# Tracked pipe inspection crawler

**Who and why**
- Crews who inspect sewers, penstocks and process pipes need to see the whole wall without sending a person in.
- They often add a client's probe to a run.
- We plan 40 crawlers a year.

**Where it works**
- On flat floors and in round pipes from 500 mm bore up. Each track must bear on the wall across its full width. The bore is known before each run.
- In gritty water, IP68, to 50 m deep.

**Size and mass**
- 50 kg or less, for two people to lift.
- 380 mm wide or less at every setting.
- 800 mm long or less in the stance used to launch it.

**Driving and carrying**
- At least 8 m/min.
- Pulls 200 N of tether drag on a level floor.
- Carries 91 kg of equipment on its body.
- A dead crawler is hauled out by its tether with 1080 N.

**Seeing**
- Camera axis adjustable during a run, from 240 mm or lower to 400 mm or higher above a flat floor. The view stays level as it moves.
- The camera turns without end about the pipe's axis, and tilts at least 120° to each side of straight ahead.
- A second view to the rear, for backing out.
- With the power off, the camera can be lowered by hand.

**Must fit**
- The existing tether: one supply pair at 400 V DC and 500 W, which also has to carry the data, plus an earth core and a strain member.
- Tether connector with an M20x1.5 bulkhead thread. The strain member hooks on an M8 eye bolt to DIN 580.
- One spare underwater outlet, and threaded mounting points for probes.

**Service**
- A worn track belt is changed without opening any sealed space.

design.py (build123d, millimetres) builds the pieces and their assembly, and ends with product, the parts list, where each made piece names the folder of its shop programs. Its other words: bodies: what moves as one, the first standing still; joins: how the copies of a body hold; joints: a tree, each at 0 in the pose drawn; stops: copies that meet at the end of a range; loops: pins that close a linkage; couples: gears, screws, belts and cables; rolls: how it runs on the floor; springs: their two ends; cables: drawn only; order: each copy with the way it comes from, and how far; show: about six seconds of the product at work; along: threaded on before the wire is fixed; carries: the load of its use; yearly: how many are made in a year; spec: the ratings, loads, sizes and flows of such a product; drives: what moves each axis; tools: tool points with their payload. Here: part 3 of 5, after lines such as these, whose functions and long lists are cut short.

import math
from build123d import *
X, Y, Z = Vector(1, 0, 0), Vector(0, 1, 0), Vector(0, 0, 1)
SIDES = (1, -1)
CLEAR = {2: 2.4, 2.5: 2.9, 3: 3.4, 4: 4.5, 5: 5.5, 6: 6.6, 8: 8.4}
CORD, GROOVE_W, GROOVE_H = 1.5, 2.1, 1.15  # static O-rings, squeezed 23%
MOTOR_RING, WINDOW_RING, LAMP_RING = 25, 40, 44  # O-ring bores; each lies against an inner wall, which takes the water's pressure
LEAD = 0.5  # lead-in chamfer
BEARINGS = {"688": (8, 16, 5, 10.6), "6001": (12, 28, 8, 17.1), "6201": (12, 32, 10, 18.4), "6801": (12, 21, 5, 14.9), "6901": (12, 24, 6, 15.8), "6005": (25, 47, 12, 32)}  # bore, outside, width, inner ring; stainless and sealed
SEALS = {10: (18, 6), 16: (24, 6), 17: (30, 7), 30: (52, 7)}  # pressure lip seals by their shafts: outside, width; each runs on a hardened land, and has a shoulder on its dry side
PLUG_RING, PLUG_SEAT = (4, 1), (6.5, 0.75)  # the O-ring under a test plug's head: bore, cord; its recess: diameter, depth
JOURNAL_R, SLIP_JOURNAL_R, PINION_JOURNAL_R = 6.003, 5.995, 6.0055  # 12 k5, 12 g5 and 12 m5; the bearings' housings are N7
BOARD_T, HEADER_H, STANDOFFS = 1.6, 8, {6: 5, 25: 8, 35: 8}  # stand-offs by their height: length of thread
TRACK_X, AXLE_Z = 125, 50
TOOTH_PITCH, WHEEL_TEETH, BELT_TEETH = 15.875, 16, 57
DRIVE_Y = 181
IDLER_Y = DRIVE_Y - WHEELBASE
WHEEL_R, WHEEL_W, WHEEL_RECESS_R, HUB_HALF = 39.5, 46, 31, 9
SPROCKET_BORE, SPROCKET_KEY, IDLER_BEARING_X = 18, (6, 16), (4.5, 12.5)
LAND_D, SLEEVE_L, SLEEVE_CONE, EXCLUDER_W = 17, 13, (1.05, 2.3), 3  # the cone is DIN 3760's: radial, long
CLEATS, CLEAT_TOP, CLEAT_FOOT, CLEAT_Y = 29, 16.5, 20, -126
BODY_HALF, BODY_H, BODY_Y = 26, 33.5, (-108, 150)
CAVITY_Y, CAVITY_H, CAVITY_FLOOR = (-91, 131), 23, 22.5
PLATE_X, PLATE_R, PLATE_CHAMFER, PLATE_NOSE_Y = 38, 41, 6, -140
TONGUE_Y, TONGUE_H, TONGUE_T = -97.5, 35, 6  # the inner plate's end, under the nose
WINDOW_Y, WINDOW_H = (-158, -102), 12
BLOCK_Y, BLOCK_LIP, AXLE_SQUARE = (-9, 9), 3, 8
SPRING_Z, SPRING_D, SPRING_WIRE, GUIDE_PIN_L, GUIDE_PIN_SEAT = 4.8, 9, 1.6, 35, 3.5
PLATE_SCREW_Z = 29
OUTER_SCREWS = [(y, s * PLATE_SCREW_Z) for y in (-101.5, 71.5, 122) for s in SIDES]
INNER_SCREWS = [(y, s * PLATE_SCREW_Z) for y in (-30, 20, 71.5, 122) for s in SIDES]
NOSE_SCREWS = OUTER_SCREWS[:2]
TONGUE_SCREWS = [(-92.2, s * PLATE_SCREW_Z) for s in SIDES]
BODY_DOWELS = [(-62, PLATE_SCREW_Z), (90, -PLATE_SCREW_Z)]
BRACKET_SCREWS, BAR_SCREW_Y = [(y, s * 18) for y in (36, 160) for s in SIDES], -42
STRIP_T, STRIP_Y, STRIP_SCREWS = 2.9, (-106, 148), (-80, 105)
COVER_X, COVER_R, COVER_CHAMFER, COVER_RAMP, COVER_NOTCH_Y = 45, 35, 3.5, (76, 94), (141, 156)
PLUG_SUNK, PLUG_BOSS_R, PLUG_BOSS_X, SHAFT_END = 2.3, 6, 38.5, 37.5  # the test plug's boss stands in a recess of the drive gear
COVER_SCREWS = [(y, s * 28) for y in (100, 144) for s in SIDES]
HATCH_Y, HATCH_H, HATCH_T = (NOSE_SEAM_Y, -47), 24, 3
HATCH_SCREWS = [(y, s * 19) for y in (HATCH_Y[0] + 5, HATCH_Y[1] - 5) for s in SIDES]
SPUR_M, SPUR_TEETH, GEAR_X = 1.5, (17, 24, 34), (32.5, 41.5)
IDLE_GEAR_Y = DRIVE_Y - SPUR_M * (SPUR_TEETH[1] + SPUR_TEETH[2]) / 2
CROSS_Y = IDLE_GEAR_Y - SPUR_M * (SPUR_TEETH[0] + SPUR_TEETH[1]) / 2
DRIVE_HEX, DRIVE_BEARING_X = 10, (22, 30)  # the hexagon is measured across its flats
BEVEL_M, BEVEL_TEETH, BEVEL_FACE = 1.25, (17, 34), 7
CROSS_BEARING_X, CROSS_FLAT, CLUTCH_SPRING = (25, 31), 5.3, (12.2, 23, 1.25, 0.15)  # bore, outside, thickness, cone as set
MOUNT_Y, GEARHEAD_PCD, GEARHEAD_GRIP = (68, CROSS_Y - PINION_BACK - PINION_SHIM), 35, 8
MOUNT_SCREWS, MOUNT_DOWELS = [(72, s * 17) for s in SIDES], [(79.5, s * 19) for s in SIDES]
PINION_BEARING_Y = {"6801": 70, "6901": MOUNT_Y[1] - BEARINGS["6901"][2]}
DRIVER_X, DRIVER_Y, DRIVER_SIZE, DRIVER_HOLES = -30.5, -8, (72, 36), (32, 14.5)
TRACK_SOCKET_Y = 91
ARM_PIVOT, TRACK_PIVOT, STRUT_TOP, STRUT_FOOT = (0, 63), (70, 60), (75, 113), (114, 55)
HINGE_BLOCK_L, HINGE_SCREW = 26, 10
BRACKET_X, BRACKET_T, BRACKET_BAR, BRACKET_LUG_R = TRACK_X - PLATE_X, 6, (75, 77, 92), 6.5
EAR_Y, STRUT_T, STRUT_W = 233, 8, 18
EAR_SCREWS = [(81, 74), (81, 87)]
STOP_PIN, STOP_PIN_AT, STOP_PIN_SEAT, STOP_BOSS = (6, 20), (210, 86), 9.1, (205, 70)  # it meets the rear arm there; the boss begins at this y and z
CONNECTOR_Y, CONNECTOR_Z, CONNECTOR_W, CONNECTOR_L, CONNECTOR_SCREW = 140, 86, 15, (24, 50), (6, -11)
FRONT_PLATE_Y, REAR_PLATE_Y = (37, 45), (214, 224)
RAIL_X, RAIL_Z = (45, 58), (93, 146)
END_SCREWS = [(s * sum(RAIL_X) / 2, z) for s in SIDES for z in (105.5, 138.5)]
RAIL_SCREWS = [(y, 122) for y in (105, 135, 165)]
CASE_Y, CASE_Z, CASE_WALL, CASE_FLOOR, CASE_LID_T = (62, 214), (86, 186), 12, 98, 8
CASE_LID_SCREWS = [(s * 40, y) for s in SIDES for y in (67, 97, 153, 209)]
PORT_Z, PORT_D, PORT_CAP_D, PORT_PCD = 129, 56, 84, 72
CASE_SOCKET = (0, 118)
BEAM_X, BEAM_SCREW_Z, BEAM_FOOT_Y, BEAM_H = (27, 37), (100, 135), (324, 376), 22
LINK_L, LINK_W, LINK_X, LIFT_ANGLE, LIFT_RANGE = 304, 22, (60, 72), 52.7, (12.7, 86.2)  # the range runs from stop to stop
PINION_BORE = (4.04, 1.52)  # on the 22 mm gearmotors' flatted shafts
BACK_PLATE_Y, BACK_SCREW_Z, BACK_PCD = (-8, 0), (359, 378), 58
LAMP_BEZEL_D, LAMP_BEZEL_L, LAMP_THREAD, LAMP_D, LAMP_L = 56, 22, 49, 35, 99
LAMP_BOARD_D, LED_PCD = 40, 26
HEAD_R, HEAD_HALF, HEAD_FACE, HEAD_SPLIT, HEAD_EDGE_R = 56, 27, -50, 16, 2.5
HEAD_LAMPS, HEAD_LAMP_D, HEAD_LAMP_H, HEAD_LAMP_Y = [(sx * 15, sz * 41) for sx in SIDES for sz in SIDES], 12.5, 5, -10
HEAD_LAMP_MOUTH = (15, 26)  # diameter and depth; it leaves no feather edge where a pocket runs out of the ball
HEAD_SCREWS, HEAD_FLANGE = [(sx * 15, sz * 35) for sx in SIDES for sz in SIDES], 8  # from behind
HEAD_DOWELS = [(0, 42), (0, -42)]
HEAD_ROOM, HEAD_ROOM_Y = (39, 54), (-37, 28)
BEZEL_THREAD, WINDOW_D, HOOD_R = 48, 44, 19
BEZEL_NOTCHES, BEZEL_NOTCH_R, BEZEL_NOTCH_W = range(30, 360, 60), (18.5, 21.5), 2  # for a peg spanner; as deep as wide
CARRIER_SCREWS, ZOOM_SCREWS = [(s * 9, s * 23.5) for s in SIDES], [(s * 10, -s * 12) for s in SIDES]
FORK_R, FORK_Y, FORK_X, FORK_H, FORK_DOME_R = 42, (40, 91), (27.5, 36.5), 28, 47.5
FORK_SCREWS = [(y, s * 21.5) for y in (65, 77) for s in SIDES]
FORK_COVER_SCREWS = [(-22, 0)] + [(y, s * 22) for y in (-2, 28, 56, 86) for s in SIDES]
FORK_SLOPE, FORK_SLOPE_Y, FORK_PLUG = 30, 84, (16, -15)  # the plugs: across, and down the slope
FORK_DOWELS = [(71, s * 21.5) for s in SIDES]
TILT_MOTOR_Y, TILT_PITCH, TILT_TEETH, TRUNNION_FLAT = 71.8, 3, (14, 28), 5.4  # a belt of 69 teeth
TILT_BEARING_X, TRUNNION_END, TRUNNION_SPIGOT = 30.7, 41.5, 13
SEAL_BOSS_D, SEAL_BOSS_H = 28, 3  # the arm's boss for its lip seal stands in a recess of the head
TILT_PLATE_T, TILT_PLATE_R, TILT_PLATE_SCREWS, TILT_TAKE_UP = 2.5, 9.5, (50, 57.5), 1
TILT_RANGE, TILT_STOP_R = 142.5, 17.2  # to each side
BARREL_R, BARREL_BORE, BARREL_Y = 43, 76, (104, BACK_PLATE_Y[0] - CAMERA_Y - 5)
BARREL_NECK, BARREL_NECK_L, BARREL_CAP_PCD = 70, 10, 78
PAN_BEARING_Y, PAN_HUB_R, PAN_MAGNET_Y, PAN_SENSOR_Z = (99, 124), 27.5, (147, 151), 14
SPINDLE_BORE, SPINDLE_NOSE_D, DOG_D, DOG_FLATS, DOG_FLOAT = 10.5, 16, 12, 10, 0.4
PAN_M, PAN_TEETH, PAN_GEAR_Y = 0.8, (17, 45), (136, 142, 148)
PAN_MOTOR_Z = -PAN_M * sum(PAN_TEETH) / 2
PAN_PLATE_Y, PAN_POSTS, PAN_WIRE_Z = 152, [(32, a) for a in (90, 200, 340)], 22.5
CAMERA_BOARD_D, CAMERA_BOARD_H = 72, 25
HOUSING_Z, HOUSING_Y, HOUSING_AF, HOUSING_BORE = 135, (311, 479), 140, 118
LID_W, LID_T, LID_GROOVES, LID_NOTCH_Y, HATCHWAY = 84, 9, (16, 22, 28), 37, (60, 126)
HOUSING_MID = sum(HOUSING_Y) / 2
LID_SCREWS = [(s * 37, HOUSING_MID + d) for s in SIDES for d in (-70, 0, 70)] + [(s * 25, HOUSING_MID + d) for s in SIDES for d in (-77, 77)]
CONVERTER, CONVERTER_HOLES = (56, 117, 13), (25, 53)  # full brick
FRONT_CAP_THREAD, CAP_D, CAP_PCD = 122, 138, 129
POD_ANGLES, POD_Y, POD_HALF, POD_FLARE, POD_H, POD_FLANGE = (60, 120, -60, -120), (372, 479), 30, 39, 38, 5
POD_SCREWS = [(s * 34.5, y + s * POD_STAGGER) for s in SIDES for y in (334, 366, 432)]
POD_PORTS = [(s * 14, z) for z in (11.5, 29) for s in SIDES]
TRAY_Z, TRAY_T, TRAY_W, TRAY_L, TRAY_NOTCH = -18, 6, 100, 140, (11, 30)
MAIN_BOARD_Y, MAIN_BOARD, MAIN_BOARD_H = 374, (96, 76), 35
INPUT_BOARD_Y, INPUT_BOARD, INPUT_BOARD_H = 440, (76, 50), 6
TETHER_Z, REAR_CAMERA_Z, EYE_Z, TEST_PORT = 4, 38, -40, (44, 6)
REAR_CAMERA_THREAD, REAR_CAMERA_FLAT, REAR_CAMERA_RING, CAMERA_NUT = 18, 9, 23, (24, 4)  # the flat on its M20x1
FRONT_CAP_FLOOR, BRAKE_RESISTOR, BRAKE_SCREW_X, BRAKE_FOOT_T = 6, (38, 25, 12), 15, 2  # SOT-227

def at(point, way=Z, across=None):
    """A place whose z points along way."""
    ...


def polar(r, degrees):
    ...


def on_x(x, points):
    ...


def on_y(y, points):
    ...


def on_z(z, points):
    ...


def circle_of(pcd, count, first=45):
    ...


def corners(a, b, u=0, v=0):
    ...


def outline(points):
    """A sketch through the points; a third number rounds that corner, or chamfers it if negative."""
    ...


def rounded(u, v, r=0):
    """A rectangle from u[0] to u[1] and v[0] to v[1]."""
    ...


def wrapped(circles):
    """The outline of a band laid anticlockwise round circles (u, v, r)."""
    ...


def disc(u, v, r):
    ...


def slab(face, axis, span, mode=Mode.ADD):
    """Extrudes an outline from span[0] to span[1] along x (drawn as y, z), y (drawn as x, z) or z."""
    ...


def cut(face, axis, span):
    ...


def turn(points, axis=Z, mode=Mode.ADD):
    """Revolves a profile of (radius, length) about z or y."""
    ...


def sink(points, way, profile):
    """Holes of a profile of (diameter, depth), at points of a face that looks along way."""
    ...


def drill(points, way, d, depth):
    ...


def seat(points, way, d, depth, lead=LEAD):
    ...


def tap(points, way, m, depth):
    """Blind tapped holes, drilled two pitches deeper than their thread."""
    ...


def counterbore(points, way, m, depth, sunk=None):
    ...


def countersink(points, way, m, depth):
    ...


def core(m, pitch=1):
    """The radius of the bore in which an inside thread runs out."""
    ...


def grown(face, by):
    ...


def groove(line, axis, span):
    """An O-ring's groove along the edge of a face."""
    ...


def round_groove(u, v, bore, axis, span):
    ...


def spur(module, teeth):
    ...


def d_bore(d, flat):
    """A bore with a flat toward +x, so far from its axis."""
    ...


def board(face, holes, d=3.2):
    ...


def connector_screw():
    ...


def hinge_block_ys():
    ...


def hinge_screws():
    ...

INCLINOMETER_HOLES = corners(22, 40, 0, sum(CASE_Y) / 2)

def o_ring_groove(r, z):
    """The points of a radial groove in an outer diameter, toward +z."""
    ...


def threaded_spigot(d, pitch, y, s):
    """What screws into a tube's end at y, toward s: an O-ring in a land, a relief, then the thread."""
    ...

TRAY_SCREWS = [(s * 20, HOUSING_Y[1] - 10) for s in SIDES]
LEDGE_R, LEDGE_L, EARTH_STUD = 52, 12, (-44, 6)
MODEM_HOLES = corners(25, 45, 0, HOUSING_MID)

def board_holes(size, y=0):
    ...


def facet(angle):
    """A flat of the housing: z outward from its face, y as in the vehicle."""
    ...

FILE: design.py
def make_lamp_bezel():
    r = LAMP_THREAD / 2
    with BuildPart() as p:
        turn([(22, 0, -1), (LAMP_BEZEL_D / 2, 0, 2), (LAMP_BEZEL_D / 2, LAMP_BEZEL_L, -1), (r, LAMP_BEZEL_L), (r, 6), (core(LAMP_THREAD), 6), (core(LAMP_THREAD), 3), (22, 3)], Y)
    return p.part


def make_lamp_optic():
    """Six collimators in one moulding. Its two feet stand over the board's screws, and the window keeps it there."""
    with BuildPart() as p:
        slab(disc(0, 0, 20.5), Z, (7.5, 9.8))
        for u, v in circle_of(26, 2, 90):
            slab(disc(u, v, 2.7), Z, (0, 7.5))
        for u, v in circle_of(LED_PCD, 6, 0):
            with Locations((u, v, 0)):
                Cone(3.5, 6.2, 7.5, align=(Align.CENTER, Align.CENTER, Align.MIN))
        sink(on_z(9.8, circle_of(LED_PCD, 6, 0)), Z, [(11.5, 0), (4, 3.5)])
        drill(on_z(0, circle_of(26, 2, 90)), -Z, 4, 2.5)
        drill(on_z(0, circle_of(LED_PCD, 6, 0)), -Z, 5.5, 3)
    return p.part


def make_lamp_board():
    with BuildPart() as p:
        board(disc(0, 0, LAMP_BOARD_D / 2), circle_of(26, 2, 90), 2.2)
    return p.part


# ================================================================ Camera
HEAD_POCKET = rounded((-HEAD_ROOM[0] / 2, HEAD_ROOM[0] / 2), (-HEAD_ROOM[1] / 2, HEAD_ROOM[1] / 2), 8.5)
HEAD_SEAL = grown(HEAD_POCKET, 2.5)
BELT_ROOM = wrapped([(0, 0, 15), (TILT_MOTOR_Y, 0, 11)])
FORK_SEAL = grown(BELT_ROOM, 2.2)
PULLEY_X = (FORK_X[1] + 0.3, FORK_X[1] + 6.5)
TILT_PLATE_X = (FORK_X[1] - TILT_PLATE_T, FORK_X[1])
TILT_MOTOR_SCREWS = [(TILT_MOTOR_Y, s * 5.5) for s in SIDES]
POSTS = [polar(*post) for post in PAN_POSTS]
SLOPE = Plane((0, FORK_SLOPE_Y, FORK_R), X, (0, *polar(1, 90 + FORK_SLOPE)))  # on the fork's base
FORK_PLUGS = [SLOPE.from_local_coords((s * FORK_PLUG[0], FORK_PLUG[1], -1)) for s in SIDES]


def head_blank(front):
    """(radius, y) of a head half as it leaves the lathe."""
    inside = [(0, HEAD_ROOM_Y[0] + 1), (HOOD_R, HEAD_ROOM_Y[0] + 1), (HOOD_R, HEAD_FACE + 9), (core(BEZEL_THREAD), HEAD_FACE + 9),
              (core(BEZEL_THREAD), HEAD_FACE + 6), (BEZEL_THREAD / 2, HEAD_FACE + 6), (BEZEL_THREAD / 2, HEAD_FACE), (0, HEAD_FACE)]
    half = disc(0, 0, HEAD_R) & rounded((0, HEAD_R + 1), (HEAD_FACE, HEAD_SPLIT) if front else (HEAD_SPLIT, HEAD_R + 1))
    return half.face().cut(outline(inside)).face() if front else half.face()


def head_flats(head):
    for s in SIDES:
        cut(rounded((-HEAD_R, HEAD_R), (-HEAD_R, HEAD_R)), X, (s * HEAD_HALF, s * HEAD_R))
    flats = head.faces().filter_by(GeomType.PLANE).filter_by(Axis.X)
    fillet([edge for flat in flats for edge in flat.edges() if edge.geom_type != GeomType.LINE], HEAD_EDGE_R)


def lamp_lead_way(z):
    """From a head lamp's floor into the room behind it."""
    return Vector(0, 1, -math.copysign(1, z)).normalized()

def make_head_front():
    """Each lamp has a pocket of its own, so that none of its light meets the camera's window."""
    recess, (mouth, deep) = HEAD_HALF - SEAL_BOSS_H, HEAD_LAMP_MOUTH
    with BuildPart() as p:
        turn(head_blank(True), Y)
        head_flats(p)
        cut(HEAD_POCKET, Y, (HEAD_ROOM_Y[0], HEAD_SPLIT))
        round_groove(0, 0, WINDOW_RING, Y, (HEAD_FACE + 9, HEAD_FACE + 9 + GROOVE_H))
        sink(on_y(HEAD_FACE, HEAD_LAMPS), -Y, [(mouth, 0), (mouth, deep), (HEAD_LAMP_D, deep), (HEAD_LAMP_D, HEAD_LAMP_Y - HEAD_FACE)])
        for x, z in HEAD_LAMPS:
            way = lamp_lead_way(z)
            drill([Vector(x, HEAD_LAMP_Y, z) + way * 24], way, 3, 26)
        tap(on_y(HEAD_SPLIT, HEAD_SCREWS), Y, 4, 10)
        seat(on_y(HEAD_SPLIT, HEAD_DOWELS), Y, 4.02, 6, 0.3)
        for s in SIDES:
            drill([(s * HEAD_HALF, 0, 0)], s * X, SEAL_BOSS_D + 0.6, SEAL_BOSS_H)
            seat([(s * recess, 0, 0)], s * X, TRUNNION_SPIGOT, recess - HEAD_ROOM[0] / 2)
            seat([(s * HEAD_HALF, -TILT_STOP_R, 0)], s * X, 2.98, 5, 0.3)  # the stop pin
    return p.part


def make_head_lamp():
    """Potted, and bonded in its pocket: the water presses it on the floor."""
    r = HEAD_LAMP_D / 2 - 0.05
    with BuildPart() as p:
        turn([(0, 0), (r, 0, -0.3), (r, HEAD_LAMP_H), (r - 1, HEAD_LAMP_H), (2, HEAD_LAMP_H - 2), (0, HEAD_LAMP_H - 2)])
    return p.part


def make_lens_hood():
    """Its steps catch stray light between the window and the lens."""
    r, front, back = HOOD_R - 0.05, HEAD_FACE + 9.2, HEAD_ROOM_Y[0]
    steps = [(r - 1.05 * (k + 1), front + 0.9 * (k + j)) for k in range(4) for j in (0, 1)]
    with BuildPart() as p:
        turn([(r, back, -0.3), (r, front), *steps[:-1], (steps[-1][0], back)], Y)
    return p.part


def make_head_back():
    with BuildPart() as p:
        turn(head_blank(False), Y)
        head_flats(p)
        cut(HEAD_POCKET, Y, (HEAD_SPLIT, HEAD_ROOM_Y[1]))
        groove(HEAD_SEAL, Y, (HEAD_SPLIT, HEAD_SPLIT + GROOVE_H))
        counterbore(on_y(HEAD_R, HEAD_SCREWS), Y, 4, HEAD_R - HEAD_SPLIT, HEAD_R - HEAD_SPLIT - HEAD_FLANGE)
        seat(on_y(HEAD_SPLIT, HEAD_DOWELS), -Y, 3.98, 6, 0.3)
        tap(on_y(HEAD_ROOM_Y[1], CARRIER_SCREWS), -Y, 2.5, 6.5)
    return p.part


def make_window_bezel():
    with BuildPart() as p:
        turn([(20, 0, -1.2), (BEZEL_THREAD / 2, 0, -0.6), (BEZEL_THREAD / 2, 5, -0.6), (20, 5)], Y)
        for angle in BEZEL_NOTCHES:
            cut(wrapped([(*polar(r, angle), BEZEL_NOTCH_W / 2) for r in BEZEL_NOTCH_R]), Y, (0, BEZEL_NOTCH_W))
    return p.part


def make_zoom_carrier():
    with BuildPart() as p:
        slab(grown(HEAD_POCKET, -0.2), Y, (HEAD_ROOM_Y[1] - 3, HEAD_ROOM_Y[1]))
        drill(on_y(HEAD_ROOM_Y[1], CARRIER_SCREWS), Y, CLEAR[2.5], 3)
        countersink(on_y(HEAD_ROOM_Y[1], ZOOM_SCREWS), Y, 2, 3)
    return p.part


def make_zoom_block():
    back = HEAD_ROOM_Y[1] - 3
    with BuildPart() as p:
        slab(rounded((-16, 16), (-20.5, 20.5), 3), Y, (back - 52, back))
        turn([(0, -34), (8, -35), (11, -35), (11, -37), (12.5, -37), (12.5, -39), (14.5, -39), (14.5, back - 52), (0, back - 52)], Y)
        drill(on_y(back, ZOOM_SCREWS), Y, 2, 5)
    return p.part


def make_trunnion():
    """Hollow, for the wires; hardened, ground and pressed into the head. Its collar is the lip seal's land, and centres the head between the bearings."""
    r, collar = TRUNNION_SPIGOT / 2 + 0.015, HEAD_HALF - SEAL_BOSS_H
    with BuildPart() as p:
        turn([(3, HEAD_ROOM[0] / 2, -0.3), (r, HEAD_ROOM[0] / 2, -0.4), (r, collar, 0.6), (8, collar), (8, TILT_BEARING_X - 2), (7, TILT_BEARING_X), (JOURNAL_R, TILT_BEARING_X),
              (JOURNAL_R, TRUNNION_END, -0.4), (3, TRUNNION_END, -0.6)])
        cut(rounded((TRUNNION_FLAT, 7), (-7, 7)), Z, (PULLEY_X[0], TRUNNION_END))
    return p.part


def fork_blank():
    (front, back), (low, top), nose, bore = FORK_Y, PAN_MAGNET_Y, SPINDLE_NOSE_D / 2, SPINDLE_BORE / 2
    body = outline([(0, front), (FORK_R, front, -1), (FORK_R, back), (12.503, back), (12.503, PAN_GEAR_Y[0]), (12.485, PAN_GEAR_Y[0] + 1), (12.485, low, -LEAD), (nose, low), (nose, top, -0.3),
                    (bore, top), (bore, TILT_MOTOR_Y), (0, TILT_MOTOR_Y)])
    return body.cut(disc(0, 0, HEAD_R + 1)).face()


def make_pan_sleeve():
    """The lip seal's land: hardened, ground and bonded on the spindle. Its cone leads the lip on (DIN 3760)."""
    front, back = FORK_Y[1], PAN_BEARING_Y[0]
    with BuildPart() as p:
        turn([(12.525, front, -LEAD), (15, front), (15, back - 2.7), (13.75, back), (12.525, back)], Y)
    return p.part


def make_fork_base():
    with BuildPart() as p:
        turn(fork_blank(), Y)
        drill([(FORK_X[0], TILT_MOTOR_Y, 0)], X, 22, 2 * FORK_X[0])
        for s in SIDES:
            cut(rounded((0, FORK_Y[1] + 1), (-FORK_R, FORK_R)), X, (s * FORK_X[0], s * FORK_R))
            round_groove(TILT_MOTOR_Y, 0, MOTOR_RING, X, (s * FORK_X[0], s * (FORK_X[0] - GROOVE_H)))
            tap(on_x(s * FORK_X[0], FORK_SCREWS), s * X, 4, 8.2)
            seat(on_x(s * FORK_X[0], FORK_DOWELS), s * X, 2.98, 5, 0.3)
        cut(outline([(FORK_SLOPE_Y, FORK_R), (0, FORK_R), (0, FORK_R - FORK_SLOPE_Y * math.tan(math.radians(FORK_SLOPE)))]), X, (-FORK_R, FORK_R))
        drill(FORK_PLUGS, -SLOPE.z_dir, 12, 1)
        tap(FORK_PLUGS, SLOPE.z_dir, 6, 7.6)  # for fitting a laser or probe
        cut(rounded((-DOG_FLATS / 2 - DOG_FLOAT, DOG_FLATS / 2 + DOG_FLOAT), (-SPINDLE_NOSE_D, SPINDLE_NOSE_D)), Y, PAN_MAGNET_Y)  # drives the slip ring's dog
        cut(rounded((-6, 6), (12, 13)), Y, (PAN_GEAR_Y[0] - 2, PAN_GEAR_Y[1]))  # a closed flat: the set screw also keeps the fork in
    return p.part


def stop_slot():
    """The arc that a stop pin runs in; its middle is toward -y."""
    half = 1.6
    end = TILT_RANGE - math.degrees((half - 1.5) / TILT_STOP_R)
    with BuildSketch() as sketch:
        SlotArc(Edge.make_circle(TILT_STOP_R, start_angle=180 - end, end_angle=180 + end), 2 * half)
    return sketch.sketch.face()


def tilt_plate_outline(more=0, travel=0):
    return wrapped([(TILT_PLATE_SCREWS[0] + 3 - travel, 0, TILT_PLATE_R + more), (TILT_MOTOR_Y + travel, 0, TILT_PLATE_R + more)])


def make_fork_arm():
    """Bearing and lip seal go in from the head's side. On the right, the motor's hole is the wires' way."""
    (inside, outside), (seal, width) = FORK_X, SEALS[16]
    mouth = inside - SEAL_BOSS_H
    floor = TILT_BEARING_X + BEARINGS["6801"][2] - mouth
    with BuildPart() as p:
        slab(disc(0, 0, FORK_H), X, FORK_X)
        slab(rounded((0, FORK_Y[1]), (-FORK_H, FORK_H)), X, FORK_X)
        slab(disc(0, 0, SEAL_BOSS_D / 2), X, (mouth, inside))
        sink([(mouth, 0, 0)], -X, [(seal + 2 * LEAD, 0), (seal, LEAD), (seal, width), (20.98, width), (20.98, floor), (18, floor), (18, outside - mouth)])
        cut(stop_slot(), X, (inside, inside + 3))
        cut(tilt_plate_outline(0.1, TILT_TAKE_UP), X, TILT_PLATE_X)
        seat([(inside, TILT_MOTOR_Y, 0)], -X, 18.5, TILT_PLATE_X[0] - inside)
        tap([(TILT_PLATE_X[0], y, 0) for y in TILT_PLATE_SCREWS], X, 2.5, 4.4)
        countersink(on_x(outside, FORK_SCREWS), X, 4, outside - inside)
        seat(on_x(inside, FORK_DOWELS), -X, 3.02, 4, 0.3)
        groove(FORK_SEAL, X, (outside - GROOVE_H, outside))
        tap(on_x(outside, FORK_COVER_SCREWS), X, 2.5, 6)
    return p.part


def make_tilt_motor_plate():
    """Slides in the arm to tension the belt; its two screws stand between the belt's runs."""
    with BuildPart() as p:
        slab(tilt_plate_outline(), X, TILT_PLATE_X)
        seat([(TILT_PLATE_X[0], TILT_MOTOR_Y, 0)], -X, 6.02, TILT_PLATE_T, 0.3)
        countersink(on_x(TILT_PLATE_X[1], TILT_MOTOR_SCREWS), X, 2, TILT_PLATE_T)
        for y in TILT_PLATE_SCREWS:
            cut(wrapped([(y + s * TILT_TAKE_UP, 0, 1.35) for s in SIDES]), X, TILT_PLATE_X)
    return p.part


def make_fork_cover():
    """Its outside is part of a cylinder about the pan axis, which runs into a sphere at the nose."""
    with BuildPart() as p:
        slab(disc(0, 0, FORK_H), X, (FORK_X[1], FORK_DOME_R + 1))
        slab(rounded((0, FORK_Y[1]), (-FORK_H, FORK_H)), X, (FORK_X[1], FORK_DOME_R + 1))
        dome = wrapped([(0, 0, FORK_DOME_R), (0, 2 * FORK_Y[1], FORK_DOME_R)]) & rounded((-FORK_DOME_R - 1, 0), (-FORK_DOME_R - 1, FORK_Y[1] + 1))
        turn(dome.face(), Y, Mode.INTERSECT)
        cut(BELT_ROOM, X, (FORK_X[1], PULLEY_X[1] + 0.5))
        cut(wrapped([(0, 0, 4), (24, 0, 4)]), X, (FORK_X[1], FORK_DOME_R - 1.8))  # the wires' way into the trunnion
        counterbore(on_x(FORK_DOME_R, FORK_COVER_SCREWS), X, 2.5, FORK_DOME_R - FORK_X[1], FORK_DOME_R - FORK_X[1] - 2)
    return p.part


def pulley_r(teeth):
    return teeth * TILT_PITCH / math.tau - 0.38


def make_pulley(teeth, bore, flat, flanges):
    """The large one is open on its outside, where the belt slides on."""
    r, (low, top) = pulley_r(teeth), PULLEY_X
    with BuildPart() as p:
        slab(disc(0, 0, r), Z, PULLEY_X)
        for span in [(low, low + 0.5), (top - 0.5, top)][:flanges]:
            slab(disc(0, 0, r + 1.5), Z, span)
        cut(d_bore(bore, flat), Z, PULLEY_X)
    return p.part


def make_tilt_belt():
    loop = lambda more: wrapped([(0, 0, pulley_r(TILT_TEETH[1]) + more), (TILT_MOTOR_Y, 0, pulley_r(TILT_TEETH[0]) + more)])
    with BuildPart() as p:
        slab(loop(1).cut(loop(0)).face(), X, (PULLEY_X[0] + 0.6, PULLEY_X[1] - 0.6))
    return p.part


def make_barrel_nose():
    """The lip seal, then two 6005 bearings as far apart as the pan drive allows."""
    front, back, (first, second), (seal, width) = FORK_Y[1] + 0.5, PAN_GEAR_Y[0], PAN_BEARING_Y, SEALS[30]
    with BuildPart() as p:
        turn([(seal / 2, front, -LEAD), (BARREL_R, front, -1), (BARREL_R, BARREL_Y[0], -0.4), *threaded_spigot(BARREL_BORE, 1, BARREL_Y[0], 1), (PAN_HUB_R, BARREL_Y[0] + 13), (PAN_HUB_R, back, -LEAD),
              (23.49, back, -LEAD), (23.49, second), (21, second), (21, first + 12), (23.49, first + 12), (23.49, front + width, -LEAD), (seal / 2, front + width)], Y)
        for s in SIDES:
            cut(rounded((front, BARREL_Y[0] - 4), (-20, 20)), X, (s * (BARREL_R - 2), s * BARREL_R))  # spanner flats
        tap(on_y(BARREL_Y[0] + 13, POSTS), Y, 3, 9.5)
    return p.part


def make_barrel():
    r, neck, (front, back) = BARREL_BORE / 2, BARREL_NECK / 2, BARREL_Y
    with BuildPart() as p:
        turn([(r + 1, front, -LEAD), (BARREL_R, front, -0.4), (BARREL_R, back, -0.4), (neck, back, -0.8), (neck, back - BARREL_NECK_L), (core(BARREL_BORE), back - BARREL_NECK_L),
              (core(BARREL_BORE), front + 14), (r, front + 14), (r, front + 5), (r + 1, front + 5)], Y)
        for s in SIDES:
            cut(rounded((front + 22, back - 17), (-20, 20)), X, (s * (BARREL_R - 1.5), s * BARREL_R))
        tap(on_y(back, circle_of(BARREL_CAP_PCD, 6, 0)), Y, 3, 7.8)
    return p.part


def make_barrel_cap():
    """Pushed straight in, so that its socket's lead isn't twisted."""
    y, r = BARREL_Y[1], BARREL_NECK / 2 - 0.05
    with BuildPart() as p:
        turn([(5, y - 8), (r, y - 8, -LEAD), *o_ring_groove(r, y - 4), (r, y), (BARREL_R, y, -0.4), (BARREL_R, y + 5, -0.4), (5, y + 5)], Y)
        tap(on_y(y + 5, circle_of(BACK_PCD, 4)), Y, 5, 9.3)
        countersink(on_y(y + 5, circle_of(BARREL_CAP_PCD, 6, 0)), Y, 3, 5)
    return p.part


def make_pan_wheel():
    low, mid, top = PAN_GEAR_Y
    with BuildPart() as p:
        slab(Rot(0, 0, -90) * spur(PAN_M, PAN_TEETH[1]), Z, (mid, top))
        turn([(0, low), (15.5, low), (15.5, low + 0.5), (16.5, low + 0.5), (16.5, mid), (0, mid)])
        seat([(0, 0, top)], Z, 25, top - low)
        drill([(0, 17, (low + mid) / 2)], Y, 3, 6)
    return p.part


def make_pan_pinion():
    with BuildPart() as p:
        slab(spur(PAN_M, PAN_TEETH[0]), Z, (PAN_GEAR_Y[1] - 0.5, PAN_GEAR_Y[2] + 0.5))
        cut(d_bore(*PINION_BORE), Z, (PAN_GEAR_Y[1] - 0.5, PAN_GEAR_Y[2] + 0.5))
    return p.part


SLIP_RING_HOLES = circle_of(19, 2, 0)


def make_pan_plate():
    span = (PAN_PLATE_Y, PAN_PLATE_Y + 3)
    with BuildPart() as p:
        slab(disc(0, 0, 36.5), Y, span)
        drill(on_y(span[1], [*POSTS, (0, PAN_WIRE_Z)]), Y, CLEAR[3], 3)
        drill([(0, span[1], PAN_MOTOR_Z)], Y, 10.05, 3)
        countersink([(u, span[0], PAN_MOTOR_Z - v) for u, v in circle_of(17, 3, 90)], -Y, 2, 3)
        drill([(0, span[1], 0)], Y, 12.6, 3)
        drill(on_y(span[1], SLIP_RING_HOLES), Y, 2, 3)
    return p.part


def make_slip_ring():
    with BuildPart() as p:
        turn([(4.05, -3), (6.2, -3), (6.2, 0), (12, 0), (12, 2), (6.2, 2), (6.2, 20), (0, 20), (0, 10), (4.05, 10)])
        drill(on_z(2, SLIP_RING_HOLES), Z, CLEAR[2], 2)
    return p.part


def make_slip_ring_rotor():
    """Its ways end in a micro socket."""
    with BuildPart() as p:
        turn([(0, -13), (3, -13, -0.4), (3, -9), (3.97, -9), (3.97, 9.9), (0, 9.9)])
    return p.part


def make_rotor_plug():
    """Ends the fork's harness. It is drawn out of the spindle with the pan drive, and unscrewed there."""
    with BuildPart() as p:
        turn([(0, -23), (3.9, -23, -0.6), (3.9, -9), (3, -9), (3, -13.5), (0, -13.5)])
    return p.part


def make_drive_dog():
    """Bonded on the slip ring's rotor. It floats in the spindle's slot, so that it passes on the turning and no side load, and it goes through the pan plate's hole."""
    low, top = PAN_MAGNET_Y[0] + 0.5, PAN_PLATE_Y - 0.5
    with BuildPart() as p:
        turn([(4, low), (DOG_D / 2, low), (DOG_D / 2, top), (4, top)])
        for s in SIDES:
            cut(rounded((s * DOG_FLATS / 2, s * DOG_D), (-DOG_D, DOG_D)), Z, (low, top))
    return p.part


def make_camera_board():
    """The pan motor passes through its notch, the slip ring's leads through its middle."""
    with BuildPart() as p:
        board(disc(0, 0, CAMERA_BOARD_D / 2).cut(wrapped([(0, -PAN_MOTOR_Z, 12), (0, CAMERA_BOARD_D, 12)])).face(), [(x, -z) for x, z in POSTS])
        drill([(0, 0, BOARD_T)], Z, 10, BOARD_T)
    return p.part


# ================================================================ Harness, on the near links
INLINE_PLUGS = [(LINK_X[1], -30.1, 84), (LINK_X[1] - 3.5, -LINK_W / 2 - 6.5, 52), (LINK_X[1] + 6.5, -8, 86)]
STRAP_S, PROBE_D = (16, 147), 18
PROBE_PLUG = (LINK_X[1] + PROBE_D / 2, 0, 38)


def make_inline_plug(d, length):
    with BuildPart() as p:
        turn([(0, 0), (d / 2, 0, d / 6), (d / 2, 0.7 * length - 0.5), (d / 2 - 0.5, 0.7 * length), (d / 2, 0.7 * length + 0.5), (d / 2, length, d / 6), (0, length)])
    return p.part


def make_tie(circles, width, thick):
    """A strap round a link and what lies on it."""
    band = wrapped(circles)
    with BuildPart() as p:
        slab(grown(band, thick).cut(band).face(), Z, (0, width))
    return p.part


# ================================================================ Where each copy goes, and in which order
PLACES, BODIES, JOINS, BOUGHT = {}, {"chassis": []}, [], {}
SCREW_NAMES = {"cap": ("Cap screw", "ISO4762"), "button": ("Button screw", "ISO7380"), "sunk": ("Countersunk screw", "ISO10642"), "set": ("Set screw", "ISO4026"), "hex": ("Hexagon screw", "ISO4017")}


def xyz(v):
    return [round(c, 4) for c in Vector(v)]


class Bench:
    """A sub-assembly, with its own frame and its steps."""

    def __init__(self, name, body, frame=Location()):
        self.name, self.body, self.frame, self.steps = name, body, frame, []

    def aside(self, name, body=None, frame=Location()):
        return Bench(f"{self.name} {name}", body or self.body, self.frame * frame)

    def point(self, p):
        return xyz((self.frame * Pos(*p)).position)

    def way(self, v):
        return xyz((self.frame * Pos(*v)).position - self.frame.position)

    def place(self, piece, places, body=None):
        names = []
        for place in places if isinstance(places, list) else [places]:
            PLACES.setdefault(piece, []).append(self.frame * place)
            names.append(f"{piece}-{len(PLACES[piece])}")
        BODIES.setdefault(body or self.body, []).extend(names)
        return names

    def step(self, names, way, travel=60):
        self.steps.append({"put": names, "from": self.way(way), "travel": travel} if way is not None else {"put": names})

    def put(self, piece, places=Location(), way=None, travel=60, body=None, join=None):
        """One step. join: (copy, how)."""
        names = self.place(piece, places, body)
        self.step(names, way, travel)
        JOINS.extend([name, *join] for name in names if join)
        return names if isinstance(places, list) else names[0]

    def take(self, group, way, travel=80):
        self.steps.append({"group": group.name, "steps": group.steps})
        self.step(["@" + group.name], way, travel)

    def screw(self, kind, m, length, points, way, sunk=0, body=None, finish="stainless steel"):
        word, standard = SCREW_NAMES[kind]
        piece = f"{word} M{m}x{length}"
        BOUGHT[piece] = {"bought": f"{standard} M{m}x{length}", "finish": finish}
        return self.put(piece, [at(Vector(p) - way * sunk, way) for p in points], way, length + 12, body)

    def bearing(self, size, place, way, outer, inner, seat_of):
        for ring in ("outer", "inner"):
            BOUGHT[f"Bearing {size} {ring} ring"] = {"bought": f"BEARING {size}"}
        names = self.place(f"Bearing {size} outer ring", place, outer) + self.place(f"Bearing {size} inner ring", place, inner)
        self.step(names, way, 30)
        JOINS.append([names[0], seat_of, "press"])
        return names[1]

    def unit(self, fixed, moving, place, way, body, travel=90, turned=0):
        names = self.place(fixed, place) + self.place(moving, place * Rot(0, 0, turned), body)
        self.step(names, way, travel)
        return names

    def o_ring(self, bore, place, way, body=None, cord=CORD):
        piece = f"O-ring {bore:g}"
        BOUGHT[piece] = {"bought": f"ORING {bore:g}x{cord}"}
        return self.put(piece, place, way, 25, body)

    def test_plug(self, point, way, length):
        bore, cord = PLUG_RING
        self.o_ring(bore, at(point - way * (PLUG_SEAT[1] - cord / 2), way), way, cord=cord)
        self.screw("button", 4, length, [point], way)

    def dowels(self, d, length, places, way, seat_of, body=None):
        BOUGHT[f"Dowel {d}x{length}"] = {"bought": f"ISO2338 {d}x{length}"}
        return self.put(f"Dowel {d}x{length}", places, way, length + 5, body, (seat_of, "press"))

    def hinge(self, name, on, moves, p, axis, **more):
        JOINTS.append({"name": name, "type": "hinge", "on": on, "moves": moves, "at": self.point(p), "axis": self.way(axis), **more})

    def loop(self, a, b, p, axis):
        LOOPS.append({"between": [a, b], "at": self.point(p), "axis": self.way(axis)})


JOINTS, STOPS, LOOPS, COUPLES, DRIVES, SPRINGS = [], [], [], [], [], []
SIDE_NAME = {1: "left", -1: "right"}
IN_GROOVE = GROOVE_H - CORD / 2  # an O-ring's middle below the face that its groove is cut in


def axle(y, x=0, turned=0):
    """A place on an axis across the vehicle."""
    return at((x, y, 0), X, Y) * Rot(0, 0, turned)


def tensioner(side, track, s):
    """A slide block with its guide pins and springs, in a plate's window."""
    slide = side.aside("tensioner")
    block = slide.put("Slide block", at((s * BODY_HALF, IDLER_Y, 0), s * X, Y))
    x, y = s * (BODY_HALF + PLATE_X) / 2, IDLER_Y + BLOCK_Y[1]
    slide.dowels(5, GUIDE_PIN_L, [at((x, y - GUIDE_PIN_SEAT, k * SPRING_Z), Y) for k in SIDES], Y, block)
    for name, k in zip(slide.put("Tension spring", [at((x, y, k * SPRING_Z), Y) for k in SIDES], Y, 25), SIDES):
        SPRINGS.append({"copy": name, "from": [track.body, track.point((x, y, k * SPRING_Z))], "to": [track.body, track.point((x, WINDOW_Y[1], k * SPRING_Z))]})
    side.take(slide, -s * X, 20)
    side.screw("set", 5, 16, [(x, WINDOW_Y[0] - 16.5, 0)], -Y)  # run in, it slackens the belt


def track_seals(bench, mouth, way, seat_of):
    """A lip seal and its excluder, in a bore whose mouth looks along way."""
    bench.put(f"Shaft seal {LAND_D}", at(mouth - way * EXCLUDER_W, -way), way, 25, join=(seat_of, "press"))
    bench.put("Excluder", at(mouth, -way), way, 20, join=(seat_of, "press"))


def side_group(track, s, sprocket):
    """A side plate with its bearing carrier."""
    side = track.aside("outer side" if s > 0 else "inner side")
    plate = side.put("Outer plate" if s > 0 else "Inner plate")
    carrier = side.aside("carrier", frame=at((0, DRIVE_Y, 0), s * X))
    shell = carrier.put("Bearing carrier")
    track_seals(carrier, Z * (HUB_HALF + 0.5), -Z, shell)
    ring = carrier.bearing("6001", Pos(0, 0, DRIVE_BEARING_X[0]), Z, track.body, sprocket, shell)
    side.take(carrier, -s * X, 30)
    JOINS.append([shell, plate, "glue"])
    return side, plate, ring

def track_module(s):
    n = SIDE_NAME[s]
    track = Bench(f"{n} track", f"{n} track", Pos(s * TRACK_X, 0, AXLE_Z) * Rot(0, 90 - 90 * s, 0))
    sprocket, idler, idle_gear, cross, motor = (f"{n} {w}" for w in ("sprocket", "idler", "idler gear", "cross shaft", "motor shaft"))
    step = 360 / WHEEL_TEETH
    turned = -90 - step * ((CLEAT_Y - DRIVE_Y) / TOOTH_PITCH % 1)
    body = track.put("Track body")
    for k in SIDES:
        track.dowels(4, 10, [at((k * (BODY_HALF - 6), y, z), k * X) for y, z in BODY_DOWELS], k * X, body)
        track.put("Wear strip", Rot(0, 90 - 90 * k, 0) * Pos(0, 0, BODY_H), k * Z, 10)
        track.screw("sunk", 3, 8, [(0, y, k * (BODY_H + STRIP_T)) for y in STRIP_SCREWS], k * Z)
    on_cross = axle(CROSS_Y, 0, turned * SPUR_TEETH[2] / SPUR_TEETH[0])
    inward = on_cross * Rot(180, 0, 0)
    track.put("Clutch collar", on_cross * Pos(0, 0, 17), -X, body=cross)
    wheel = track.put("Bevel wheel", at((0, CROSS_Y, 0), -X, -Y) * Rot(0, 0, 180 / BEVEL_TEETH[1]), -X, body=cross)
    drive = track.aside("drive")
    mount = drive.put("Motor mount")
    drive.dowels(4, 10, [at(p, X) for p in on_x(CAVITY_FLOOR - 7, MOUNT_DOWELS)], X, mount)
    rings = [drive.bearing(size, at((0, y, 0), Y), Y, track.body, motor, mount) for size, y in PINION_BEARING_Y.items()]
    drive.put("Pinion shim", at((0, MOUNT_Y[1], 0), Y), Y, 10, motor)
    pinion = drive.put("Bevel pinion", at((0, CROSS_Y, 0), Y, X), Y, 30, motor)
    JOINS.extend([pinion, ring, "press"] for ring in rings)
    case, shaft = drive.unit("Track gearmotor", "Track motor shaft", at((0, MOUNT_Y[0], 0), Y, X), -Y, motor, 40)
    drive.screw("cap", 4, 16, on_y(MOUNT_Y[0] + GEARHEAD_GRIP, circle_of(GEARHEAD_PCD, 4)), Y)
    track.take(drive, -X)
    track.screw("sunk", 4, 8, on_x(BODY_HALF, MOUNT_SCREWS), X)
    track.put("Shaft face O-ring", axle(0, BODY_HALF - IN_GROOVE), X, 10)
    side, plate, outer_ring = side_group(track, 1, sprocket)
    tensioner(side, track, 1)
    cross_ring = side.bearing("6901", axle(CROSS_Y, CROSS_BEARING_X[0]), -X, track.body, cross, plate)
    side.put("Idler pin", axle(IDLE_GEAR_Y), X, 20, join=(plate, "press"))
    track.take(side, X, 30)
    track.screw("cap", 4, 16, on_x(PLATE_X, OUTER_SCREWS), X, 4.2)
    spur_pinion = track.put("Cross shaft", on_cross, X, 80, cross, (cross_ring, "press"))
    track.put("Clutch collar", inward * Pos(0, 0, -8), -X, body=cross)
    thick, cone = CLUTCH_SPRING[2:]
    stack = 4 * thick + 2 * cone
    for place in (Location(), Pos(0, 0, thick), Pos(0, 0, stack - thick) * Rot(180, 0, 0), Pos(0, 0, stack) * Rot(180, 0, 0)):  # two nested pairs, rim to rim
        track.put("Disc spring", inward * place, -X, body=cross)
    track.put("Clutch nut", inward * Pos(0, 0, stack), -X, body=cross)
    rear = track.aside("sprocket", sprocket, axle(DRIVE_Y, 0, turned))
    drive_shaft = rear.put("Drive shaft")
    rear.put("Key 6x16", Pos(SPROCKET_BORE / 2 - 0.6 * SPROCKET_KEY[0], 0, 0), X, 10, join=(drive_shaft, "press"))
    drive_wheel = rear.put("Sprocket", Location(), -Z, join=(drive_shaft, "press"))
    for k in SIDES:
        rear.put("Seal sleeve", at((0, 0, k * HUB_HALF), k * Z), k * Z, 35, join=(drive_shaft, "glue"))
    track.take(rear, -X)
    track.put("Cavity O-ring", axle(0, IN_GROOVE - BODY_HALF), -X, 20)
    side, plate, _ = side_group(track, -1, sprocket)
    side.bearing("688", axle(CROSS_Y, -BODY_HALF - 5), X, track.body, cross, plate)
    JOINS.append([outer_ring, drive_shaft, "press"])
    side.put("Insulating pad", axle(DRIVER_Y, DRIVER_X), X, 10)
    side.put("Track board", axle(DRIVER_Y, DRIVER_X + 0.5), X, 15)
    side.screw("button", 3, 6, on_x(DRIVER_X + 0.5 + BOARD_T, corners(*DRIVER_HOLES, DRIVER_Y)), X)
    side.put("Socket", at((-PLATE_X, TRACK_SOCKET_Y, 0), -X, Y), -X, 25)
    track.take(side, -X, 40)
    track.screw("cap", 4, 16, on_x(-PLATE_X, INNER_SCREWS), -X, 4.2)
    track.screw("sunk", 4, 14, on_x(-BODY_HALF - TONGUE_T, TONGUE_SCREWS), -X)
    track.put("Hatch O-ring", axle(0, HATCH_T - PLATE_X - IN_GROOVE), -X, 10)
    track.put("Hatch", Location(), -X, 10)
    track.screw("sunk", 3, 8, on_x(-PLATE_X, HATCH_SCREWS), -X)
    between = track.aside("idler gear", idle_gear, axle(IDLE_GEAR_Y, 0, 180 / SPUR_TEETH[1] - turned * SPUR_TEETH[2] / SPUR_TEETH[1]))
    middle_gear = between.put("Idler gear")
    between.put("Gear bush", Pos(0, 0, GEAR_X[0]), Z, 15, join=(middle_gear, "press"))
    track.take(between, X, 20)
    drive_gear = track.put("Drive gear", axle(DRIVE_Y, 0, turned), X, 20, sprocket, (drive_shaft, "glue"))
    track.put("Cover O-ring", axle(0, PLATE_X - GROOVE_W / 2), X, 10)
    track.put("Gear cover", Location(), X, 15)
    track.screw("cap", 3, 10, on_x(COVER_X, COVER_SCREWS), X, 3.2)
    track.test_plug(Vector(COVER_X - PLUG_SUNK, DRIVE_Y, 0), X, 4)
    moulding = track.aside("belt")  # it goes on after the housing has been closed and tested
    cord = moulding.put("Belt cord")
    belt = moulding.place("Belt", Location())[0]
    moulding.steps.append({"put": [belt], "in_place": "poured"})
    JOINS.append([belt, cord, "overmould"])
    track.take(moulding, -X, 90)
    front = track.aside("idler", idler, axle(IDLER_Y))
    idler_wheel = front.put("Idler", Rot(0, 0, -90 + step * ((IDLER_Y - CLEAT_Y) / TOOTH_PITCH % 1)))
    ring = front.bearing("6001", Pos(0, 0, IDLER_BEARING_X[0]), Z, idler, track.body, idler_wheel)
    idler_axle = front.put("Idler axle", Location(), -Z, 70, track.body, (ring, "press"))
    JOINS.append([front.bearing("6001", Pos(0, 0, -IDLER_BEARING_X[1]), -Z, idler, track.body, idler_wheel), idler_axle, "press"])
    for k in SIDES:
        front.put("Seal sleeve", at((0, 0, k * IDLER_BEARING_X[1]), k * Z), k * Z, 30, track.body, (idler_axle, "glue"))
        track_seals(front, Z * k * WHEEL_W / 2, k * Z, idler_wheel)
    track.take(front, -X, 80)
    nose = track.aside("nose")
    nose.put("Inner nose")
    tensioner(nose, track, -1)
    track.take(nose, -X, 30)
    track.screw("cap", 4, 16, on_x(-PLATE_X, NOSE_SCREWS), -X, 4.2)

    across = X * s
    track.hinge(f"{n} drive", track.body, sprocket, (0, DRIVE_Y, 0), across)
    track.hinge(idler, track.body, idler, (0, IDLER_Y, 0), across)
    track.hinge(idle_gear, track.body, idle_gear, (sum(GEAR_X) / 2, IDLE_GEAR_Y, 0), across)
    track.hinge(cross, track.body, cross, (0, CROSS_Y, 0), across)
    track.hinge(motor, track.body, motor, (0, MOUNT_Y[0], 0), Y * s)
    COUPLES.extend([
        {"follows": idler, "drive": f"{n} drive", "between": [idler_wheel, drive_wheel], "belt": belt},
        {"follows": idle_gear, "drive": f"{n} drive", "ratio": -SPUR_TEETH[2] / SPUR_TEETH[1], "between": [middle_gear, drive_gear]},
        {"follows": cross, "drive": idle_gear, "ratio": -SPUR_TEETH[1] / SPUR_TEETH[0], "between": [spur_pinion, middle_gear]},
        {"follows": motor, "drive": cross, "ratio": BEVEL_TEETH[1] / BEVEL_TEETH[0], "between": [pinion, wheel]}])
    DRIVES.append({"joint": f"{n} drive", "by": [case, shaft], "rated": 11, "peak": 16, "speed": 212})
    return track


def hang_track(s):
    """The track with its bracket, ready for the arms; and its stop pin."""
    n = SIDE_NAME[s]
    unit = Bench(f"{n} track unit", f"{n} track")
    unit.take(track_module(s), None)
    bracket = unit.aside("bracket")
    plate = bracket.put(f"{n.title()} bracket")
    stop_pin = bracket.dowels(*STOP_PIN, at((s * (BRACKET_BAR[0] + STOP_PIN_SEAT), *STOP_PIN_AT), -s * X), -s * X, plate)
    bracket.put("Hinge block", [Pos(s * TRACK_PIVOT[0], y + HINGE_BLOCK_L / 2, TRACK_PIVOT[1]) * Rot(0, 0, 90 - 90 * s) for y in hinge_block_ys()], -s * X, 20)
    bracket.screw("sunk", 5, 14, on_x(s * BRACKET_X, hinge_screws()), s * X)
    bracket.put("Strut ear", Pos(0, EAR_Y + (STRUT_T if s < 0 else 0), 0) * Rot(0, 0, 90 - 90 * s), Y, 15)
    bracket.screw("sunk", 5, 16, [(s * x, EAR_Y + STRUT_T, z) for x, z in EAR_SCREWS], Y)
    unit.take(bracket, -s * X, 40)
    face = BRACKET_X - BRACKET_T
    unit.screw("button", 6, 12, on_x(s * face, [(y, AXLE_Z + z) for y, z in BRACKET_SCREWS]), -s * X)
    unit.screw("button", 5, 12, [(s * face, BAR_SCREW_Y, AXLE_Z + PLATE_SCREW_Z)], -s * X)
    unit.put("Track connector", Pos(s * (face - CONNECTOR_W / 2), CONNECTOR_Y, CONNECTOR_Z), -s * X, 25)
    unit.screw("button", 4, 20, on_x(s * (face - CONNECTOR_W), [connector_screw()]), -s * X)
    return unit, stop_pin


def rear_housing():
    rear = Bench("rear housing", "chassis", Pos(0, 0, HOUSING_Z))
    rear.put("Rear housing")
    front = rear.aside("front cap", frame=at((0, HOUSING_Y[0], 0), -Y, X))
    front.put("Front cap")
    front.o_ring(121.7, Pos(0, 0, -2.3), -Z)
    front.put("Brake resistor", at((0, 0, -FRONT_CAP_FLOOR), -Z, X), -Z, 20)
    front.screw("button", 4, 8, [(s * BRAKE_SCREW_X, 0, -FRONT_CAP_FLOOR - BRAKE_FOOT_T) for s in SIDES], -Z)
    rear.take(front, -Y, 25)
    inside = rear.aside("tray")
    cap = at((0, HOUSING_Y[1], 0), Y, X)
    inside.put("Rear cap", cap)
    inside.o_ring(115.7, cap * Pos(0, 0, -3), -Y)
    inside.put("Tray", Pos(0, 0, TRAY_Z), -Y, 20)
    inside.screw("button", 3, 12, on_z(TRAY_Z, TRAY_SCREWS), Z)
    inside.put("Earth tag", at((EARTH_STUD[0], HOUSING_Y[1] - 6, EARTH_STUD[1]), -Y, X), -Y, 15)
    inside.screw("cap", 4, 6, on_y(HOUSING_Y[1] - 6.8, [EARTH_STUD]), -Y)
    for piece, size, y, h in (("Input board", INPUT_BOARD, INPUT_BOARD_Y, INPUT_BOARD_H), ("Controller board", MAIN_BOARD, MAIN_BOARD_Y, MAIN_BOARD_H)):
        inside.put(f"Stand-off {h}", [Pos(u, v, TRAY_Z) for u, v in board_holes(size, y)], Z, 15)
        inside.put(piece, Pos(0, y, TRAY_Z + h), Z, 15)
        inside.screw("button", 3, 6, on_z(TRAY_Z + h + BOARD_T, board_holes(size, y)), Z)
    inside.put("Tether modem", at((0, HOUSING_MID, TRAY_Z - TRAY_T), -Z, X), -Z, 20)
    inside.screw("button", 3, 20, on_z(TRAY_Z - TRAY_T - 15, MODEM_HOLES), -Z)
    inside.put("Tether socket", cap * Pos(0, -TETHER_Z, 6), Y, 25)
    inside.o_ring(REAR_CAMERA_RING, cap * Pos(0, -REAR_CAMERA_Z, 6 - IN_GROOVE), Y)
    inside.put("Rear camera", cap * Pos(0, -REAR_CAMERA_Z, 6), Y, 25)
    inside.put("Camera nut", cap * at((0, -REAR_CAMERA_Z, -6), -Z, X), -Y, 15)
    inside.put("Tether eye", cap * Pos(0, -EYE_Z, 6) * Rot(0, 0, 90), Y, 20)
    inside.test_plug(Vector(TEST_PORT[0], HOUSING_Y[1] + 6, TEST_PORT[1]), Y, 8)
    rear.take(inside, Y, 170)
    rear.screw("sunk", 4, 14, on_y(HOUSING_Y[1] + 6, circle_of(CAP_PCD, 6, 0)), Y)
    for angle in POD_ANGLES:
        pod = rear.aside(f"pod {angle}", frame=facet(angle))
        pod.put("Pod")
        pod.put("Pod O-ring", Pos(0, 0, IN_GROOVE), -Z, 10)
        pod.put("Socket", [at((x, POD_Y[0], z), -Y, X) for x, z in POD_PORTS], -Y, 25)
        out = Plane(facet(angle))
        rear.take(pod, out.z_dir, 20)
        rear.screw("button", 4, 12, [out.from_local_coords((x, y, POD_FLANGE)) for x, y in POD_SCREWS], out.z_dir)
        for k, (x, z) in enumerate(POD_PORTS):
            rear.put("Long plug" if k < 2 else "Short plug", facet(angle) * at((x, POD_Y[0], z), -Y, X), -Y, 15)  # those with no cable are blanks
    lid = rear.aside("lid", frame=facet(0))  # last, when the pods' leads have been plugged in through the hatchway
    lid.put("Ribbed lid")
    lid.put("Converter", at((0, HOUSING_MID, 0), -Z, X), -Z, 20)
    lid.screw("button", 3, 16, on_z(-CONVERTER[2], corners(*CONVERTER_HOLES, 0, HOUSING_MID)), -Z)
    lid.put("Lid O-ring", Pos(0, 0, IN_GROOVE), -Z, 25)
    rear.take(lid, Z, 30)
    rear.screw("cap", 3, 12, on_z(HOUSING_AF / 2 + LID_T, LID_SCREWS), Z, 2.5)
    return rear


def chassis():
    frame = Bench("chassis", "chassis")
    frame.put("Chassis case")
    frame.put("Inclinometer", Pos(0, sum(CASE_Y) / 2, CASE_FLOOR), Z, 100)
    frame.screw("button", 3, 20, on_z(CASE_FLOOR + 15, INCLINOMETER_HOLES), Z)
    frame.put("Socket", at((CASE_SOCKET[0], CASE_Y[1], CASE_SOCKET[1]), Y, X), Y, 25)
    frame.put("Case O-ring", Pos(0, 0, CASE_Z[1] - IN_GROOVE), Z, 10)
    frame.put("Chassis lid", Location(), Z, 20)
    frame.screw("cap", 4, 12, on_z(CASE_Z[1] + CASE_LID_T, CASE_LID_SCREWS), Z, 4.2)
    port = frame.aside("port", frame=at((0, CASE_Y[0], PORT_Z), -Y, X))
    port.put("Port cap")
    port.o_ring(53.7, Pos(0, 0, -4), -Z)
    frame.take(port, -Y, 20)
    frame.screw("sunk", 3, 14, on_y(CASE_Y[0] - 8, [(u, PORT_Z + v) for u, v in circle_of(PORT_PCD, 4, 0)]), -Y)
    for s in SIDES:
        x = s * sum(RAIL_X) / 2
        rail = frame.put("Side rail", Pos(x, 0, 0), s * X, 20)
        frame.screw("sunk", 5, 20, on_x(s * RAIL_X[1], RAIL_SCREWS), s * X)
        for k, y in ((-1, FRONT_PLATE_Y[1]), (1, REAR_PLATE_Y[0])):
            frame.dowels(4, 10, [at((x, y - 6 * k, END_SCREWS[1][1] - 9), k * Y)], k * Y, rail)
    frame.put("Front plate", Location(), -Y, 20)
    frame.screw("cap", 5, 16, on_y(FRONT_PLATE_Y[0], END_SCREWS), -Y, 4)
    tail = frame.aside("tail")
    tail.put("Rear plate")
    tail.put("Tail beam", [Pos(s * sum(BEAM_X) / 2, 0, 0) for s in SIDES], Y, 20)
    tail.screw("sunk", 5, 20, on_y(REAR_PLATE_Y[0], [(s * sum(BEAM_X) / 2, z) for s in SIDES for z in BEAM_SCREW_Z]), -Y)
    tail.screw("button", 8, 50, [(s * STRUT_TOP[0], REAR_PLATE_Y[0], STRUT_TOP[1]) for s in SIDES], -Y)
    tail.put("Strut post", [at((s * STRUT_TOP[0], REAR_PLATE_Y[1], STRUT_TOP[1]), Y) for s in SIDES], Y, 45)
    frame.take(tail, Y, 30)
    frame.screw("cap", 5, 16, on_y(REAR_PLATE_Y[1], END_SCREWS), Y, 6)
    frame.put("Short plug", at((CASE_SOCKET[0], CASE_Y[1], CASE_SOCKET[1]), Y, X), Y, 20)
    return frame
